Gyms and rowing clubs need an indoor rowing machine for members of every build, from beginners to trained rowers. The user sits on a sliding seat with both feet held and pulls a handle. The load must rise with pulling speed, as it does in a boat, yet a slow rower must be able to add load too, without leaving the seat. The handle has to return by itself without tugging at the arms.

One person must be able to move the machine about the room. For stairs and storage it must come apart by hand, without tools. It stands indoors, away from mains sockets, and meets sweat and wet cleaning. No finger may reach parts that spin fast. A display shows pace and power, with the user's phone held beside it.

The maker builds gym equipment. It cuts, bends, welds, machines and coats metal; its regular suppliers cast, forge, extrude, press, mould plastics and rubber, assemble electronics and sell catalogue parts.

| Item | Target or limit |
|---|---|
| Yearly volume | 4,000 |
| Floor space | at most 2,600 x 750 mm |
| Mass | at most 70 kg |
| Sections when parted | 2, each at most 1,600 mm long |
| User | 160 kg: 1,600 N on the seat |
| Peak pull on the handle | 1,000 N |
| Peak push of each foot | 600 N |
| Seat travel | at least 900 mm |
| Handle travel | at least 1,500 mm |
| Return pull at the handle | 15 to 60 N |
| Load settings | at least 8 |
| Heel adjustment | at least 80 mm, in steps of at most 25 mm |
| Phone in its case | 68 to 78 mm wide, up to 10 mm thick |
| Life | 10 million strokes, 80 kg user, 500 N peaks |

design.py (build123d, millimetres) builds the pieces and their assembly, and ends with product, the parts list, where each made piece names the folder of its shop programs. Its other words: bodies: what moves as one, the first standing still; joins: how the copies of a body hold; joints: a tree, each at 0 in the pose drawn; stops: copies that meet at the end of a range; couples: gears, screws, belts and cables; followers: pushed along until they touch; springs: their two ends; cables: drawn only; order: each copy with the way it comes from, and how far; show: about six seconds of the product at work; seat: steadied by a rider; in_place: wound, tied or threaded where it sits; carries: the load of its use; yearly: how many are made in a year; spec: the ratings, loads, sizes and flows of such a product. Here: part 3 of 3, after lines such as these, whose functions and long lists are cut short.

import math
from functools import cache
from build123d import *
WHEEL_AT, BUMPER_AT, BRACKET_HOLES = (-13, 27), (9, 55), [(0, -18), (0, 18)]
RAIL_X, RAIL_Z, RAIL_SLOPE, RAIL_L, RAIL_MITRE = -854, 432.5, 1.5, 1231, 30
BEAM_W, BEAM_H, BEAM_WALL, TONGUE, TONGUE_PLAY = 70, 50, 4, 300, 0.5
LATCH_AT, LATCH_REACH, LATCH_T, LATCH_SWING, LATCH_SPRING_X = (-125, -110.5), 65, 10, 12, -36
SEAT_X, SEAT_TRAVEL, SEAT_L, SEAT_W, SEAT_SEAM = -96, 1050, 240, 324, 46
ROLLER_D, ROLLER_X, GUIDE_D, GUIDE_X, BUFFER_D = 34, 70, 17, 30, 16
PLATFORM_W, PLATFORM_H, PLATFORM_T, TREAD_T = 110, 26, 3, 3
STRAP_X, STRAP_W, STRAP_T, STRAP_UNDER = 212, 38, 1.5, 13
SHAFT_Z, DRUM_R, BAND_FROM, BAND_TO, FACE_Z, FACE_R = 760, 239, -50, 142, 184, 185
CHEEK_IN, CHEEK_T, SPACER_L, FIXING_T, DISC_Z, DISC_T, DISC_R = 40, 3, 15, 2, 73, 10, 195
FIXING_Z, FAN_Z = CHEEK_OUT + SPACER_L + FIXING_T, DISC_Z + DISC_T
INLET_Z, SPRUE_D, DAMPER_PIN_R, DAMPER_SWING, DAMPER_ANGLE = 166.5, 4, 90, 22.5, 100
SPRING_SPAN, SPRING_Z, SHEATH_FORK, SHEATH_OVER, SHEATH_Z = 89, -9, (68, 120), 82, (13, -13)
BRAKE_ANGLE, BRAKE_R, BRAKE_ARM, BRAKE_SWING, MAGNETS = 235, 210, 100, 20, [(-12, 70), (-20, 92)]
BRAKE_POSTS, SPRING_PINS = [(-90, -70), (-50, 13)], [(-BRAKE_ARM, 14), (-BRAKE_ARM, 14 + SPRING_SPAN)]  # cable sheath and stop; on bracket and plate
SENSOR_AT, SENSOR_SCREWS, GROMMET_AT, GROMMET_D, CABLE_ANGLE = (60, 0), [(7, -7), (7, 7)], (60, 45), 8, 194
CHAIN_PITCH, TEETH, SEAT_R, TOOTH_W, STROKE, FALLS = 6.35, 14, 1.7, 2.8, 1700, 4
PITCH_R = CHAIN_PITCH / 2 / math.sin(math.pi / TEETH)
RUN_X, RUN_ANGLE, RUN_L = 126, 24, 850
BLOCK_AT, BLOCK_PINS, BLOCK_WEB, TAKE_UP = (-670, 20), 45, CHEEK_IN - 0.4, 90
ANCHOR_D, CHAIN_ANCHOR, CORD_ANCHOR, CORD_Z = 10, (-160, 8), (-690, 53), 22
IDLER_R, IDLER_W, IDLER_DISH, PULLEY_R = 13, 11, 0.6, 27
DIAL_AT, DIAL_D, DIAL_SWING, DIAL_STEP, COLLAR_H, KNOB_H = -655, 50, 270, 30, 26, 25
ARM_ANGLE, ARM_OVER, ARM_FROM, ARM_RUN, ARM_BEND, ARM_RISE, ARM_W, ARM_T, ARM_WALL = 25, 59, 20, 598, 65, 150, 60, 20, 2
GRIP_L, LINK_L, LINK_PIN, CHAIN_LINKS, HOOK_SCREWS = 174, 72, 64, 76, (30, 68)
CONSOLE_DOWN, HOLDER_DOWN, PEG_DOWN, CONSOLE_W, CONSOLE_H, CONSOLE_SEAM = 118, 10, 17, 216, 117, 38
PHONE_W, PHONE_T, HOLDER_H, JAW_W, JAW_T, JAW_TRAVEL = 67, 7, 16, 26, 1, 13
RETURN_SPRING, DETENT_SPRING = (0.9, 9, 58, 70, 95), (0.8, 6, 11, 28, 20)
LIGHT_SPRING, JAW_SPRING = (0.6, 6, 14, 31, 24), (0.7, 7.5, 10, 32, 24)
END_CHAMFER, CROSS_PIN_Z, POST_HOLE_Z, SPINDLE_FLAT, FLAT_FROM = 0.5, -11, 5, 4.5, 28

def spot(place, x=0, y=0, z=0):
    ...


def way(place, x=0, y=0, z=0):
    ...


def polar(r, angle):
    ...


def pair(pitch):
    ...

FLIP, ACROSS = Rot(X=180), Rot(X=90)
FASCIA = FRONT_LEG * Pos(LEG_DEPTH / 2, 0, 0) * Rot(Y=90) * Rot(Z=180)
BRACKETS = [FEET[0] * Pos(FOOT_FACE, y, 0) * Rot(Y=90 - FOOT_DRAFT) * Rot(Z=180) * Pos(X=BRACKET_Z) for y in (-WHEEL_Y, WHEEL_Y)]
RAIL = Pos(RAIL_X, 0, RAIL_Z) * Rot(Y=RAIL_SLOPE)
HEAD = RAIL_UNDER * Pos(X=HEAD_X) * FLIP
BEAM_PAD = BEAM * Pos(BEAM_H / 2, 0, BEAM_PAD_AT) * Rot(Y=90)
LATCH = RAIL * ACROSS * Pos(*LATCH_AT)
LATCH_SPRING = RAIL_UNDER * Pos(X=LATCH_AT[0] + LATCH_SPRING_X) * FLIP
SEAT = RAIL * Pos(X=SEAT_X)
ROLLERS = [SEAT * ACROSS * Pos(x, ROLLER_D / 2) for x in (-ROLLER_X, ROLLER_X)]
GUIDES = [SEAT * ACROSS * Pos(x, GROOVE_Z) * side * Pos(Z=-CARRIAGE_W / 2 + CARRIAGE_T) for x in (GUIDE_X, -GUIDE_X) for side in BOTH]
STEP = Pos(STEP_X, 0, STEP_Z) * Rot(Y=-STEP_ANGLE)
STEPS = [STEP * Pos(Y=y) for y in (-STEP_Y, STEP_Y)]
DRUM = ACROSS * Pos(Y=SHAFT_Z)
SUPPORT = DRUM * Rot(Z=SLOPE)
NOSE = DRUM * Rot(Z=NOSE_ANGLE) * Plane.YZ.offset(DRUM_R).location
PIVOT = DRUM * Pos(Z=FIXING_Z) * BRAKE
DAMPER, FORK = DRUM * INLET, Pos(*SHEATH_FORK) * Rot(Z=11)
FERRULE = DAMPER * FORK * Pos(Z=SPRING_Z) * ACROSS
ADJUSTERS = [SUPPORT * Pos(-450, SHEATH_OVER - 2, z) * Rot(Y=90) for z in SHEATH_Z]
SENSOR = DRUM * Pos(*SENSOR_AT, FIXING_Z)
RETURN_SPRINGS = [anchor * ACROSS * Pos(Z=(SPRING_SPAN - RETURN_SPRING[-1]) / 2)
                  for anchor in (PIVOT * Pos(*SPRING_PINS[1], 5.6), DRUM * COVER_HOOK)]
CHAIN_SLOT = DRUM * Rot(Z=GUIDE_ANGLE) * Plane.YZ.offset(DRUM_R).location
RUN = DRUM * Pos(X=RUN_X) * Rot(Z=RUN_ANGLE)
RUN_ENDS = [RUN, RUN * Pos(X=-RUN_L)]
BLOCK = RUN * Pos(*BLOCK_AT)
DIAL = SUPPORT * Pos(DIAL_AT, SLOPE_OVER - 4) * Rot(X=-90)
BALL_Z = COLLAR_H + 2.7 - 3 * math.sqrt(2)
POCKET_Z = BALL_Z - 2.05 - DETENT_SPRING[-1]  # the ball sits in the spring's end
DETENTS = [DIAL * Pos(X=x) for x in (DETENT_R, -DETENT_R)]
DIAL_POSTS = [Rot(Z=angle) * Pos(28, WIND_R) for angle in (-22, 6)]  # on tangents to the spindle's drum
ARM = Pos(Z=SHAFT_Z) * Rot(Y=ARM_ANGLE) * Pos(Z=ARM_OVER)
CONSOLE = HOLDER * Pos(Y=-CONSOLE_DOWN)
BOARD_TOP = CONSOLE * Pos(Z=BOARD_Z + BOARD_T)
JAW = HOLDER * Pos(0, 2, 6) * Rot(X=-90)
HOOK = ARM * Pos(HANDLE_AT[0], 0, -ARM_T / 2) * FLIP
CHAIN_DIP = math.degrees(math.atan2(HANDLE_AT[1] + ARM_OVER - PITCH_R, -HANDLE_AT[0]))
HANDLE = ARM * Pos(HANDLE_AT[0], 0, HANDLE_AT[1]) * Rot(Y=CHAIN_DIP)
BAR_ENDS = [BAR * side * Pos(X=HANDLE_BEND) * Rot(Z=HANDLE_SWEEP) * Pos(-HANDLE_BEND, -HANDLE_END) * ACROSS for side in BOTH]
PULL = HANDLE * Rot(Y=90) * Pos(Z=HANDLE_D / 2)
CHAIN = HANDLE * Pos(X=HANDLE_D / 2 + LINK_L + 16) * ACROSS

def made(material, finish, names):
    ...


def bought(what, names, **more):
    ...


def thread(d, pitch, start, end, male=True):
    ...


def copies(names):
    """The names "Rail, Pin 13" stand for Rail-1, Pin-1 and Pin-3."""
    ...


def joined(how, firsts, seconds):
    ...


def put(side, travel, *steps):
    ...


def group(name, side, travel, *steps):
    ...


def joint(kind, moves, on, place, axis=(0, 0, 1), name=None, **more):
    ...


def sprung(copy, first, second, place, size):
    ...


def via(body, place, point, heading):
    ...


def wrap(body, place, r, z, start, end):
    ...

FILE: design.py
def bowden(n, way_on, end):  # sheath and wire from the dial, which carry their adjuster; nipples and plain ferrules are left out
    post = DIAL * DIAL_POSTS[n] * Pos(Z=-4 - POST_HOLE_Z)
    sheath = [via("frame", post, (5, 0, 0), (1, 0, 0)), via("frame", SUPPORT, (-570, SHEATH_OVER, SHEATH_Z[n]), (1, 0, 0)),
              *(via("frame", ADJUSTERS[n], (0, 0, z), (0, 0, 1)) for z in pair(36)), *way_on]
    return [{"d": 5, "finish": "black plastic", "through": sheath},
            {"d": 1.5, "finish": "steel", "through": [via("dial", post, (-28, 0, -2 * n), (1, 0, 0)), *sheath, end]}]

def sensor_wire(side):
    grommet, mouth = DRUM * Pos(*GROMMET_AT), CONSOLE * Pos(1.2 * side, -PEG_DOWN)
    return {"d": 1.2, "finish": "black plastic", "through": [
        via("frame", SENSOR, (side, 11.5, 3), (0, 1, 0)), via("frame", grommet, (side, -7, FIXING_Z + 6), (0, 1, 0)),
        *(via("frame", grommet, (side, 0, z), (0, 0, -1)) for z in (FIXING_Z, CHEEK_IN - 2)),
        *(via("frame", ARM, (-x, side, 4), (-1, 0, 0)) for x in (ARM_FROM, ARM_RUN)),
        via("frame", mouth, (0, -8, -ARM_T / 2), (0, 1, 0)), via("frame", mouth, (0, 0, -3), (0, 0, 1)),
        via("frame", BOARD_TOP, (1.8 * side, -PEG_DOWN, 1), (0, 0, 1)), via("frame", BOARD_TOP, (1.8 * side, 6 - PEG_DOWN, 0), (0, 0, -1))]}


UP, DOWN, NEAR, FAR, AHEAD, BEHIND = (0, 0, 1), (0, 0, -1), (0, -1, 0), (0, 1, 0), (1, 0, 0), (-1, 0, 0)
PAINT, PLASTIC, ZINC = "#2e2f32 paint", "#333539 plastic", "zinc steel"
SCREWS = {  # machine screws without a lock nut carry a locking patch, DIN 267-28
    "ISO7380 M3x8": "Sensor screw", "ISO7380 M4x8": "Cover screw, Collar screw", "ISO7380 M4x10": "Pad screw",
    "ISO7380 M4x12": "Pivot screw", "ISO7380 M4x16": "End cap screw", "ISO7380 M4x22": "Swivel screw",
    "ISO7380 M5x12": "Bracket screw, Axle screw, Fan screw, Knob screw, Hook screw", "ISO10642 M5x35": "Mount screw",
    "ISO7380 M6x12": "Back screw, Handle bolt", "ISO7380 M6x14": "Seat screw",
    "ISO7380 M6x16": "Hub screw, Housing screw", "ISO7380 M6x25": "Plate screw",
    "ISO7380 M8x12": "Arm bolt", "ISO7380 M8x16": "Foot bolt", "ISO7380 M8x20": "Platform bolt", "ISO7380 M8x22": "Rail bolt",
    "TAPPING 3.5x9.5": "Fascia screw, Chain guide screw",
    "TAPPING 4.2x13": "Shell screw, Damper screw, Trim screw, Shroud screw, Bezel screw, Door screw",
    "ISO10511 M4": "Swivel nut, Ferrule nut", "ISO7040 M5": "Mount nut", "ISO7040 M6": "Guide nut", "ISO7040 M12": "Shaft nut",
    "CLINCH M3": "Sensor nut", "CLINCH M4": "Plate nut", "CLINCH M6": "Housing nut, Cheek nut, Seat nut",
    "ISO7089 M5": "Mount washer", "DIN6799 8": "Pulley clip"}
PINS_AND_WASHERS = {
    "hardened dowel pin ISO 8734, 6 x 65": "Wheel pin", "hardened dowel pin ISO 8734, 6 x 75": "Latch pin",
    "hardened dowel pin ISO 8734, 8 x 80": "Stop pin", "grooved pin ISO 8740, 10 x 80, hardened": "Block pin",
    "parallel pin ISO 2338, 10 h8 x 80": "Idler pin", "coiled spring pin ISO 8748, 5 x 26": "Sprocket pin",
    "penny washer 5.3 x 30 x 1.5": "Wide washer", "large washer ISO 7093 M6": "Back washer"}
IDLE = [*((f"Wheel-{i + 1}", "frame", b * ACROSS * Pos(*WHEEL_AT)) for i, b in enumerate(BRACKETS)),
        *((f"Guide roller-{i + 1}", "seat", g) for i, g in enumerate(GUIDES)),
        *((f"Cord pulley-{i + 1}", "frame", RUN_ENDS[i // 2]) for i in range(4)),
        ("Chain idler-1", "frame", RUN), ("Chain idler-2", "block", BLOCK), ("Chain idler-3", "block", BLOCK)]
IDLER_RINGS = {f"Chain idler-{n}": copies(f"Idler outer ring {2 * n - 1}{2 * n}") for n in (1, 2, 3)}
OUT_OF_RUN = [way(RUN, 100), way(RUN, y=150)]
SEAT_LOAD, HANDLE_LOAD, FOOT_LOAD = 1600, 1000, 600  # newtons

product = {
    "name": "Indoor rower with air and magnetic resistance",
    "yearly": 4000,
    "pieces": {
        **made("mild steel S235", PAINT, "Front leg, Rear leg, Leg plate, Right cheek, Left cheek, Anchor rod, Arm plate, Nose plate, "
               "Dial plate, Head plate, Wheel bracket, Latch, Carriage, Platform plate, Fixing plate, Magnet bracket, Console arm, "
               "Beam packer"),
        **made("structural steel S355", PAINT, "Beam, Cross bar, Platform"),
        **made("cold-heading steel C10C", PAINT, "Post, Spring pin"),
        **made("mild steel S235", ZINC, "Nut bar, Seat plate"),
        **made("steel DC01", "#1e1f21 paint", "Face mesh, Band"),
        **made("steel C45", "blackened steel", "Shaft, Sprocket"),
        **made("free-cutting steel 11SMnPb30", ZINC, "Roller axle, Short sleeve, Long sleeve, Pulley pin, Hub, Spacer"),
        **made("steel C45", ZINC, "Handle link"),
        **made("stainless steel 304", "stainless steel", "Track, Phone jaw"),
        **made("spring steel", "steel", "Light spring, Return spring, Detent spring, Jaw spring"),
        **made("brass C360", "brass", "Pivot bush"),
        **made("aluminium A380", PAINT, "Front foot, Rear foot"),
        **made("aluminium 6063-T6", PAINT, "Rail"),
        **made("structural steel S355", "#1e1f21 paint", "Handle bar"),
        **made("aluminium 6061-T6", "aluminium", "Bearing housing, Brake disc, Dial spindle, Latch sleeve, Roller spacer, Pulley spacer"),
        **made("ABS", PLASTIC, "Fascia, End cap, Seat pan, Right foot shell, Left foot shell, Fan cover, Back cover, Damper, Arm cap, "
               "Oval cover, Lower right shroud, Middle right shroud, Upper right shroud, Lower left shroud, Middle left shroud, "
               "Upper left shroud"),
        **made("ABS", "#1c1c1e plastic", "Dial collar, Console bezel, Cell door, Phone holder"),
        **made("ABS", "#55575b plastic", "Console back"),
        **made("ABS", "#f5d80f plastic", "Trim ring"),
        **made("PC", PLASTIC, "Toe block"),
        **made("PA6", "#707174 plastic", "Wheel, Cord pulley"),
        **made("acetal (POM)", "#707174 plastic", "Chain idler"),
        **made("PA6-GF30", "#1c1c1e plastic", "Fan, Handle hook"),
        **made("acetal (POM)", "#1c1c1e plastic", "Roller, Guide roller, Block cheek, Chain guide, Dial knob"),
        **made("TPE", "black rubber", "Heel slide"),
        **made("rubber", "#3a3b3e rubber", "Bumper, Drum pad, Beam pad, Grip"),
        **made("rubber", "black rubber", "Seat stop"),
        **made("silicone", "grey rubber", "Key"),
        **made("foam", "#45474b plastic", "Cushion"),
        **made("FR4", "green plastic", "Board"),
        **{name: piece for what, names in SCREWS.items() for name, piece in bought(what, names, finish="blackened steel").items()},
        **{name: {"bought": what, "material": "steel", "finish": "steel"} for what, name in PINS_AND_WASHERS.items()},
        **bought("BEARING 608", "Roller inner ring, Roller outer ring"),
        **bought("BEARING 6202", "Hub inner ring, Hub outer ring"),
        **bought("BEARING 6800", "Idler inner ring, Idler outer ring"),
        **bought("self-aligning ball bearing 2202-2RS, 15 x 35 x 14",
                 "Shaft inner ring, Shaft outer ring", material="steel", finish="steel"),
        **bought("one-way clutch bearing CSK15, 15 x 35 x 11, 17 N m",
                 "Clutch inner ring, Clutch outer ring", material="steel", finish="steel"),
        **bought("MAGNET 20x6", "Brake magnet"), **bought("MAGNET 10x3", "Sensor magnet"), **bought("BALL 6", "Detent ball"),
        **bought("blind rivet nut M5, flat head", "Hook nut", material="steel", finish=ZINC, set=True, threads=thread(5, 0.8, 3, 9, False)),
        **bought("threaded cable ferrule M4", "Ferrule", material="brass", finish="brass", threads=thread(4, 0.7, 0, 8)),
        **bought("in-line cable adjuster for 5 mm sheath", "Cable adjuster", material="aluminium", finish="aluminium"),
        **bought("push-in rubber grommet 4 x 8 x 11", "Grommet", material="rubber", finish="black rubber"),
        **bought("shoulder screw ISO 7379 8 x 12", "Guide screw", material="steel", finish="blackened steel", threads=thread(6, 1, 0, -11)),
        **bought("levelling foot M10 x 25 with rubber sole", "Floor pad", material="steel",
                 finish="#4a4b4e rubber", grams=55, threads=thread(10, 1.5, 15, 40)),
        **bought("foot strap, 38 mm webbing with buckle", "Strap", material="fabric", finish="black fabric", grams=30),
        **bought("roller chain 04C with swivel, nickel plated", "Swivel, Chain", material="steel", finish="steel"),
        **bought("reed sensor, flange mount", "Speed sensor", material="PA6", finish="black plastic", grams=5),
        **bought("graphic LCD module on four spacers, with backlight, I2C, 3 V 0.05 W", "Display",
                 material="glass", finish="#8c9688 plastic", grams=70),
        **bought("mobile phone", "Phone", material="aluminium", finish="#a9abae plastic", grams=140, prop=True)},
    "bodies": {
        "frame": [],  # with the straps and the heel slides, which a hand bends off their posts and sets in six steps
        "rail": copies("Rail, Track, End cap, End cap screw 12, Stop pin 123, Seat stop 1234, Rear leg, Head plate, Nut bar, Rail bolt 12, "
                       "Leg plate 2, Rear foot, Foot bolt 34, Floor pad 34, Latch pin, Latch sleeve 12, Light spring"),
        "latch": copies("Latch"),
        "seat": copies("Carriage, Roller axle 12, Roller inner ring 1234, Axle screw 1234, Guide screw 1234, Guide nut 1234, Seat pan, "
                       "Roller spacer 1234, Seat plate, Seat nut 1234, Cushion, Seat screw 1234"),
        "rear roller": copies("Roller, Roller outer ring 12"),
        "front roller": copies("Roller 2, Roller outer ring 34"),
        "handle": copies("Handle bar, Grip 12, Handle link, Handle bolt, Swivel, Swivel screw, Swivel nut"),
        "chain": copies("Chain"),
        "shaft": copies("Shaft, Sprocket, Sprocket pin, Short sleeve, Long sleeve, Shaft inner ring 12, Hub inner ring, "
                        "Clutch inner ring, Shaft nut 12"),
        "flywheel": copies("Hub, Hub outer ring, Clutch outer ring, Brake disc, Hub screw 1234, Fan, Fan screw 12345, Sensor magnet"),
        "block": copies("Block cheek 12, Block pin, Idler pin, Idler inner ring 3456"),
        "dial": copies("Dial knob, Dial spindle, Knob screw"),
        **{f"detent {n}": [f"Detent ball-{n}"] for n in (1, 2)},
        "damper": copies("Damper"),
        "brake": copies("Magnet bracket, Spring pin, Brake magnet 12"),
        "jaw": copies("Phone jaw"),
        **{copy.lower(): [copy, *IDLER_RINGS.get(copy, [])] for copy, on, place in IDLE}},
    "joins": [
        *joined("weld", "Leg plate, Beam", "Front leg"), *joined("weld", "Leg plate 2, Head plate", "Rear leg"),  # MIG
        *joined("weld", "Front leg, Cross bar, Anchor rod 12, Arm plate 12, Nose plate, Dial plate", "Right cheek, Left cheek"),
        *joined("weld", "Cross bar, Beam packer 12", "Beam"),
        *joined("weld", "Beam packer", "Right cheek"), *joined("weld", "Beam packer 2", "Left cheek"),
        *joined("weld", "Post 12, Spring pin 2", "Fixing plate"),
        *joined("weld", "Post 34", "Dial plate"), *joined("weld", "Spring pin", "Magnet bracket"),
        *joined("weld", "Platform plate", "Platform"), *joined("weld", "Platform plate 2", "Platform 2"),
        *joined("press", "Wheel pin 12", "Wheel bracket"),
        *joined("press", "Wheel pin 34", "Wheel bracket 2"), *joined("press", "Latch pin, Stop pin 123", "Rail"),
        *joined("press", "Seat stop 12", "Stop pin"), *joined("press", "Seat stop 34", "Stop pin 2"),
        # pressed in, these nuts clinch the sheet into their groove
        *joined("press", "Housing nut 123, Cheek nut 123", "Right cheek"), *joined("press", "Housing nut 456, Cheek nut 456", "Left cheek"),
        *joined("press", "Plate nut 123456, Sensor nut 12", "Fixing plate"), *joined("press", "Seat nut 1234", "Seat plate"),
        *joined("press", "Roller outer ring 12", "Roller"), *joined("press", "Roller outer ring 34", "Roller 2"),
        *joined("press", "Shaft inner ring 12, Hub inner ring, Clutch inner ring", "Shaft"),
        *joined("press", "Sprocket pin", "Sprocket"),  # it grips sprocket and shaft by its own spring
        *joined("press", "Hub outer ring, Clutch outer ring", "Hub"), *joined("press", "Block pin, Idler pin", "Block cheek 12"),
        *([outer, idler, "press"] for idler, rings in IDLER_RINGS.items() for outer in rings),
        *joined("press", "Grip 12", "Handle bar"),
        *joined("stake", "Hook nut 12", "Console arm"),  # blind rivet nuts, which a tool bulges behind the wall
        *joined("glue", "Track", "Rail"), *joined("glue", "Cushion", "Seat plate"),
        *joined("glue", "Brake magnet 12", "Magnet bracket"),
        *joined("glue", "Sensor magnet", "Brake disc"), *joined("solder", "Display", "Board")],
    "joints": [
        joint("slide", "rail", "frame", RAIL, (-1, 0, 0), range=[0, TONGUE + 20],
              comes_out=True, after={"latch": LATCH_SWING}, holds_by=copies("Latch, Beam")),
        joint("hinge", "latch", "rail", LATCH, (0, 0, -1), range=[0, LATCH_SWING]),
        joint("slide", "seat", "rail", SEAT, (-1, 0, 0), range=[0, SEAT_TRAVEL]),
        *(joint("hinge", name, "seat", place) for name, place in zip(("rear roller", "front roller"), ROLLERS)),
        # the handle has no guide: it comes out of its hook, stays on its chain, and can also run ahead to the chain guide
        joint("slide", "handle", "frame", Pos(spot(HANDLE)), BEHIND, "stroke", range=[0, STROKE], comes_out=True),
        joint("hinge", "chain", "handle", CHAIN, range=[0, 25], slack=True, after={"stroke": STROKE / 2}),
        joint("hinge", "shaft", "frame", DRUM),
        joint("hinge", "flywheel", "shaft", DRUM * Pos(Z=FAN_Z), name="freewheel"),  # it only overruns: the clutch locks it backward
        joint("slide", "block", "frame", BLOCK, (1, 0, 0), range=[-TAKE_UP, STROKE / FALLS]),
        joint("hinge", "dial", "frame", DIAL, range=[0, DIAL_SWING], holds_by=copies("Detent ball, Dial knob")),  # both balls hold
        *(joint("slide", f"detent {n}", "frame", place * Pos(Z=BALL_Z), range=[-2, 0]) for n, place in enumerate(DETENTS, 1)),
        joint("hinge", "damper", "frame", DAMPER, range=[0, DAMPER_SWING]),
        joint("hinge", "brake", "frame", PIVOT, range=[0, BRAKE_SWING]),
        joint("slide", "jaw", "frame", JAW, range=[0, JAW_TRAVEL]),  # without a phone it closes 2 further
        *(joint("hinge", copy.lower(), on, place) for copy, on, place in IDLE)],
    "stops": [{"joint": name, "at": end, "between": copies(pair)} for name, end, pair in (
        ("seat", 0, "Guide roller 2, Seat stop"), ("seat", SEAT_TRAVEL, "Guide roller 4, Seat stop 3"),
        ("rail", 0, "Stop pin 3, Beam"), ("latch", 0, "Latch, Rail"), ("latch", LATCH_SWING, "Latch, Rail"),
        ("dial", 0, "Dial knob, Dial collar"), ("dial", DIAL_SWING, "Dial knob, Dial collar"),
        ("stroke", STROKE, "Block cheek, Right cheek"),
        ("jaw", JAW_TRAVEL, "Phone jaw, Phone holder"))],
    "couples": [
        # the cable of these two is the roller chain, which meshes with the sprocket and is drawn back by the shock cords
        {"follows": "shaft", "drive": "stroke", "ratio": 360 / (TEETH * CHAIN_PITCH), "cable": True},
        {"follows": "block", "drive": "stroke", "ratio": 1 / FALLS, "cable": True},
        # both wires wind onto the dial's spindle at WIND_R; the turns aren't drawn
        {"follows": "damper", "drive": "dial", "ratio": DAMPER_SWING / DIAL_SWING, "cable": True},
        {"follows": "brake", "drive": "dial", "ratio": BRAKE_SWING / DIAL_SWING, "cable": True},
        *({"follows": name, "drive": "seat", "ratio": -360 / (math.pi * ROLLER_D), "friction": True, "between": [copy, "Track-1"]}
          for name, copy in (("rear roller", "Roller-1"), ("front roller", "Roller-2")))],
    "followers": [{"joint": f"detent {n}", "between": copies(f"Detent ball {n}, Dial knob"), "toward": 1} for n in (1, 2)],
    "springs": [
        sprung("Light spring-1", "rail", "latch", LATCH_SPRING, LIGHT_SPRING),
        sprung("Jaw spring-1", "jaw", "frame", JAW, JAW_SPRING),
        sprung("Return spring-1", "frame", "brake", RETURN_SPRINGS[0], RETURN_SPRING),
        sprung("Return spring-2", "frame", "damper", RETURN_SPRINGS[1], RETURN_SPRING),
        *(sprung(f"Detent spring-{n}", "frame", f"detent {n}", DETENTS[n - 1] * Pos(Z=POCKET_Z), DETENT_SPRING) for n in (1, 2))],
    "cables": [
        {"d": 4, "finish": "steel", "through": [
            via("handle", CHAIN, (0, 0, 0), (1, 0, 0)), via("chain", CHAIN, (CHAIN_LINKS * CHAIN_PITCH, 0, 0), (1, 0, 0)),
            *wrap("shaft", DRUM, PITCH_R + 2, 0, 90 - ARM_ANGLE - CHAIN_DIP, RUN_ANGLE - 90),
            *wrap("block", BLOCK, IDLER_R + 3, IDLER_W / 2, 90, 270),
            *wrap("frame", RUN, IDLER_R + 3, 0, -90, 90),
            *wrap("block", BLOCK, IDLER_R + 3, -IDLER_W / 2, 90, 270), via("frame", RUN, CHAIN_ANCHOR, (1, 0, 0))]},
        # shock cords, 1250 long when free: 50 N each, 75 N at full stroke; their eyes round rod and block are left out
        *({"d": 8, "finish": "black rubber", "through": [
            via("frame", RUN, (*CORD_ANCHOR, z), (1, 0, 0)), *wrap("frame", RUN_ENDS[0], PULLEY_R + 4, z, 90, -90),
            *wrap("frame", RUN_ENDS[1], PULLEY_R + 4, z, 270, 90), via("block", BLOCK, (-BLOCK_PINS - 8, 0, z), (1, 0, 0))]}
          for z in (CORD_Z, -CORD_Z)),
        *bowden(0, [via("frame", DRUM, (*polar(213, CABLE_ANGLE - 1.5), CHEEK_IN + 2), (1, 0.3, 0.5)),
                    via("frame", DRUM, (*polar(176, CABLE_ANGLE - 1), FIXING_Z - 1), (1, -0.05, 0.35)),
                    via("frame", PIVOT * Pos(*BRAKE_POSTS[0]), (0, -5, POST_HOLE_Z), (0, 1, 0))],
                via("brake", PIVOT, (-BRAKE_ARM, -4, POST_HOLE_Z), (0, 1, 0))),
        *bowden(1, [via("frame", SUPPORT, (-290, SHEATH_OVER - 16, SHEATH_Z[1]), (1, -0.1, 0)),
                    *(via("frame", DRUM, (*polar(216, CABLE_ANGLE + 1), z), (0, 0, 1)) for z in (CHEEK_IN, 90)),
                    via("frame", DRUM, (*polar(200, 179), 164), (0.55, 0.8, 0.25)), via("frame", FERRULE, (0, 0, -11), (0, 0, 1))],
                via("damper", DAMPER, (DAMPER_PIN_R, 2, SPRING_Z + 2), (0.2, -1, 0))),
        sensor_wire(-1), sensor_wire(1)],
    "order": [
        # the cheeks are welded on a mandrel through their bores; each weldment is coated, threads masked, before more goes on;
        # chain, cords, cables and wires are laid and tied on before drum and shrouds close, and have no step here
        *put(UP, 50, "Front leg"), *put(DOWN, 50, "Leg plate"), *put(BEHIND, 50, "Beam"),
        *put(NEAR, 20, "Beam packer"), *put(FAR, 20, "Beam packer 2"),
        *group("right cheek", NEAR, 60, put(UP, 20, "Right cheek"), put(FAR, 20, "Housing nut 123, Cheek nut 123")),
        *put(FAR, 120, "Arm plate 12, Nose plate"),
        *group("dial plate", FAR, 120, put(UP, 20, "Dial plate"), put(way(DIAL, z=-1), 20, "Post 34")),
        *group("left cheek", FAR, 60, put(UP, 20, "Left cheek"), put(NEAR, 20, "Housing nut 456, Cheek nut 456")),
        *put(FAR, 260, "Cross bar, Anchor rod 12"), *put(NEAR, 20, "Grommet 2"),
        *put(way(FASCIA, z=1), 40, "Fascia"), *put(way(FASCIA, z=-1), 135, "Fascia screw 12"),
        *group("front foot", DOWN, 60, put(UP, 20, "Front foot"),
               put(way(BRACKETS[0], z=1), 80, "Wheel bracket 12", "Bracket screw 1234", "Wheel 12", "Bumper 12"),
               put(NEAR, 90, "Wheel pin 12"), put(FAR, 90, "Wheel pin 34"), put(DOWN, 40, "Floor pad 12")), *put(DOWN, 70, "Foot bolt 12"),
        {"put": ["Dial spindle-1"], "path": [way(DIAL, z=-55), way(DIAL, -60), way(DIAL, z=120)]},
        *({"group": f"idler {n}", "steps": [*put(UP, 20, f"Chain idler {n}"),
                                            *put(NEAR, 20, f"Idler inner ring {2 * n - 1}, Idler outer ring {2 * n - 1}"),
                                            *put(FAR, 20, f"Idler inner ring {2 * n}, Idler outer ring {2 * n}")]} for n in (1, 2, 3)),
        *put(way(RUN, y=1), 130, "Cord pulley 13", "@idler 1", "Pulley spacer", "Cord pulley 24"),
        *put(FAR, 100, "Pulley pin 12"), *put(way(RUN, y=1), 110, "Pulley clip 1234"),
        {"put": ["Block cheek-1"], "path": [(0, 4, 0), *OUT_OF_RUN]}, {"put": ["Block cheek-2"], "path": [(0, -4, 0), *OUT_OF_RUN]},
        *({"put": [f"@idler {n}"], "path": OUT_OF_RUN} for n in (2, 3)), *put(FAR, 100, "Block pin, Idler pin"),
        *put(way(DIAL, z=1), 70, "Dial collar", "Collar screw 12, Detent spring 12", "Detent ball 12", "Dial knob", "Knob screw"),
        *group("shaft", NEAR, 120, put(UP, 20, "Shaft"), put(FAR, 80, "Sprocket"), put(UP, 40, "Sprocket pin"),
               put(FAR, 60, "Short sleeve", "Shaft inner ring 2, Shaft outer ring 2", "Shaft nut"),
               put(NEAR, 90, "Shaft inner ring, Shaft outer ring", "Long sleeve")),
        *put(NEAR, 90, "Bearing housing", "Housing screw 123"), *put(FAR, 40, "Bearing housing 2", "Housing screw 456"),
        *group("console arm", way(ARM, z=1), 60, put(UP, 20, "Console arm"), put(way(HOOK, z=1), 20, "Hook nut 12")),
        *put(way(ARM, z=1), 60, "Arm bolt 1234"), *put(NEAR, 30, "Spacer 123"),
        *group("fixing plate", NEAR, 80, put(UP, 20, "Fixing plate"), put(FAR, 20, "Plate nut 123456, Sensor nut 12"),
               put(NEAR, 30, "Post 12, Spring pin 2", "Pivot bush, Grommet, Speed sensor", "Sensor screw 12"),
               group("brake", NEAR, 30, put(UP, 20, "Magnet bracket"), put(NEAR, 30, "Spring pin", "Brake magnet 12")),
               put(NEAR, 30, "Wide washer", "Pivot screw, Return spring")), *put(NEAR, 60, "Plate screw 123"),
        *group("flywheel", NEAR, 70, put(UP, 20, "Brake disc"), put(FAR, 20, "Sensor magnet"),
               put(NEAR, 90, "Hub", "Hub screw 1234", "Hub inner ring, Hub outer ring",
                   "Clutch inner ring, Clutch outer ring", "Fan", "Fan screw 12345")),
        *put(NEAR, 80, "Shaft nut 2"), *put(NEAR, 220, "Band"), *put(way(CHAIN_SLOT, z=1), 40, "Chain guide", "Chain guide screw 12"),
        *group("fan cover", NEAR, 120, put(UP, 20, "Fan cover"), put(NEAR, 30, "Face mesh", "Trim ring"),
               put(FAR, 140, "Trim screw 1234, Damper, Ferrule", "Wide washer 2", "Damper screw, Return spring 2"),
               put(way(FERRULE, z=1), 12, "Ferrule nut")),
        *put(NEAR, 140, "Cover screw 12345"), *put(way(SUPPORT, y=1), 30, "Cable adjuster 12"),
        *put(NEAR, 200, "Lower right shroud", "Middle right shroud", "Upper right shroud"),
        *put(FAR, 230, "Lower left shroud", "Middle left shroud", "Upper left shroud",
             "Shroud screw 123456", "Back cover", "Back washer 123", "Back screw 123"),
        *put(way(NOSE, z=1), 30, "Drum pad", "Pad screw 12"), *put(way(BEAM_PAD, z=1), 50, "Beam pad", "Pad screw 34"),

        *group("right platform", way(STEP, z=1), 60, put(UP, 20, "Platform"), put(way(STEP, z=-1), 30, "Platform plate")),
        *group("left platform", way(STEP, z=1), 60, put(UP, 20, "Platform 2"), put(way(STEP, z=-1), 30, "Platform plate 2")),
        *put(way(STEP, z=1), 40, "Toe block 12"),
        *({"put": copies(band), "in_place": "threaded"} for band in ("Heel slide 12", "Strap 12")),
        *put(way(STEP, z=-1), 70, "Platform bolt 1234", "Right foot shell, Left foot shell", "Shell screw 12345678"),
        *put(way(HOOK, z=1), 50, "Handle hook", "Hook screw 12"), *put(UP, 30, "Arm cap"), *put(AHEAD, 50, "Oval cover", "Mount screw 12"),
        *group("phone holder", BEHIND, 50, put(UP, 20, "Phone jaw"), put(BEHIND, 30, "Jaw spring"),
               [{"put": ["Phone holder-1"], "path": [(-5, 0, 0), (0, 0, -6), (-40, 0, 0)]}]),
        *put(BEHIND, 70, "Console back", "Mount washer, Wide washer 3", "Mount nut 12"),
        *group("board", BEHIND, 50, put(UP, 20, "Board"), put(BEHIND, 30, "Display")),
        *put(BEHIND, 50, "Key 123", "Console bezel", "Bezel screw 1234, Cell door", "Door screw 12"), *put(NEAR, 120, "Phone"),
        *group("handle", BEHIND, 620, put(UP, 20, "Handle bar"),
               *(put(way(end, z=1), 190, f"Grip {i + 1}") for i, end in enumerate(BAR_ENDS)),
               put(way(PULL, z=1), 50, "Handle link", "Swivel, Chain"), put(way(PULL, z=-1), 60, "Handle bolt"),
               put(way(PULL, -1), 40, "Swivel screw"), put(way(PULL, 1), 20, "Swivel nut")),
        *group("rail", way(RAIL, -1), TONGUE + 150, put(UP, 20, "Rail", "Track"), put(way(RAIL, -1), 450, "Nut bar"),
               group("rear leg", way(HEAD, z=1), 40, put(UP, 20, "Rear leg", "Head plate"),
                     put(DOWN, 70, "Leg plate 2", "Rear foot", "Foot bolt 34, Floor pad 34")),
               put(way(HEAD, z=1), 30, "Rail bolt 12"), put(NEAR, 90, "Stop pin 13", "Seat stop"), put(FAR, 30, "Seat stop 2"),
               group("seat", way(RAIL, -1), RAIL_L + 50, put(UP, 20, "Carriage"),
                     *(group(f"roller {n}", DOWN, 100, put(UP, 20, f"Roller {n}"),
                             put(NEAR, 100, f"Roller axle {n}", f"Roller inner ring {2 * n - 1}, Roller outer ring {2 * n - 1}",
                                 f"Roller spacer {2 * n - 1}"),
                             put(FAR, 30, f"Roller inner ring {2 * n}, Roller outer ring {2 * n}", f"Roller spacer {2 * n}"))
                       for n in (1, 2)),
                     put(NEAR, 20, "Axle screw 13"), put(FAR, 20, "Axle screw 24"),
                     put(UP, 40, "Seat pan"), group("seat top", UP, 40, put(UP, 40, "Seat plate", "Seat nut 1234", "Cushion")),
                     put(way(SEAT, z=-1), 100, "Seat screw 1234"), put(DOWN, 50, "Guide roller 1234"),
                     [{"put": [f"Guide screw-{i + 1}"], "path": [way(g, z=25), (0, 0, -50)]} for i, g in enumerate(GUIDES)],
                     put(NEAR, 20, "Guide nut 24"), put(FAR, 20, "Guide nut 13")),
               put(NEAR, 90, "Stop pin 2", "Seat stop 3"), put(FAR, 30, "Seat stop 4"),
               put(way(RAIL, -1), 90, "End cap", "End cap screw 12")),
        *put(way(HEAD, z=1), 40, "Light spring", "Latch", "Latch sleeve 12"), *put(FAR, 90, "Latch pin")],
    "show": [
        {"move": {"dial": 180}, "seconds": 0.7}, {"light": True, "seconds": 0.3}, {"move": {"stroke": 250, "chain": 9}, "seconds": 0.5},
        *(step for coasted in (7200, 14400) for step in (
            {"move": {"stroke": 1300, "chain": 19.5, "seat": 850}, "seconds": 1},
            {"move": {"stroke": 250, "chain": 9, "seat": 0, "freewheel": coasted}, "seconds": 1.3})),
        {"move": {"stroke": 0, "chain": 0, "freewheel": 16200}, "seconds": 0.5}],
    "carries": [{"on": ["Cushion-1"], "newtons": SEAT_LOAD}],
    "spec": {
        "size": [2350, 645, 1310], "grams": 60000, "volts": 3,
        "work": [{"drive": "stroke", "by": "arm", "out": "shaft", "travel": 360 * 1600 / 90},
                 {"drive": "dial", "by": "hand", "out": "brake", "travel": BRAKE_SWING}],
        "loads": [{"joint": "stroke", "newtons": HANDLE_LOAD}, {"joint": "shaft", "newton_metres": HANDLE_LOAD * PITCH_R / 1000},
                  *({"on": f"Toe block-{i + 1}", "newtons": FOOT_LOAD, "way": way(step, z=-1), "at": spot(step, STRAP_X - 50, 0, TREAD_T)}
                    for i, step in enumerate(STEPS))],
        "flows": [{"of": "air", "in": spot(DAMPER, 90, 0, 6), "out": spot(DRUM, 0, DRUM_R - 25, 115), "open": {"dial": DIAL_SWING}}]},
}
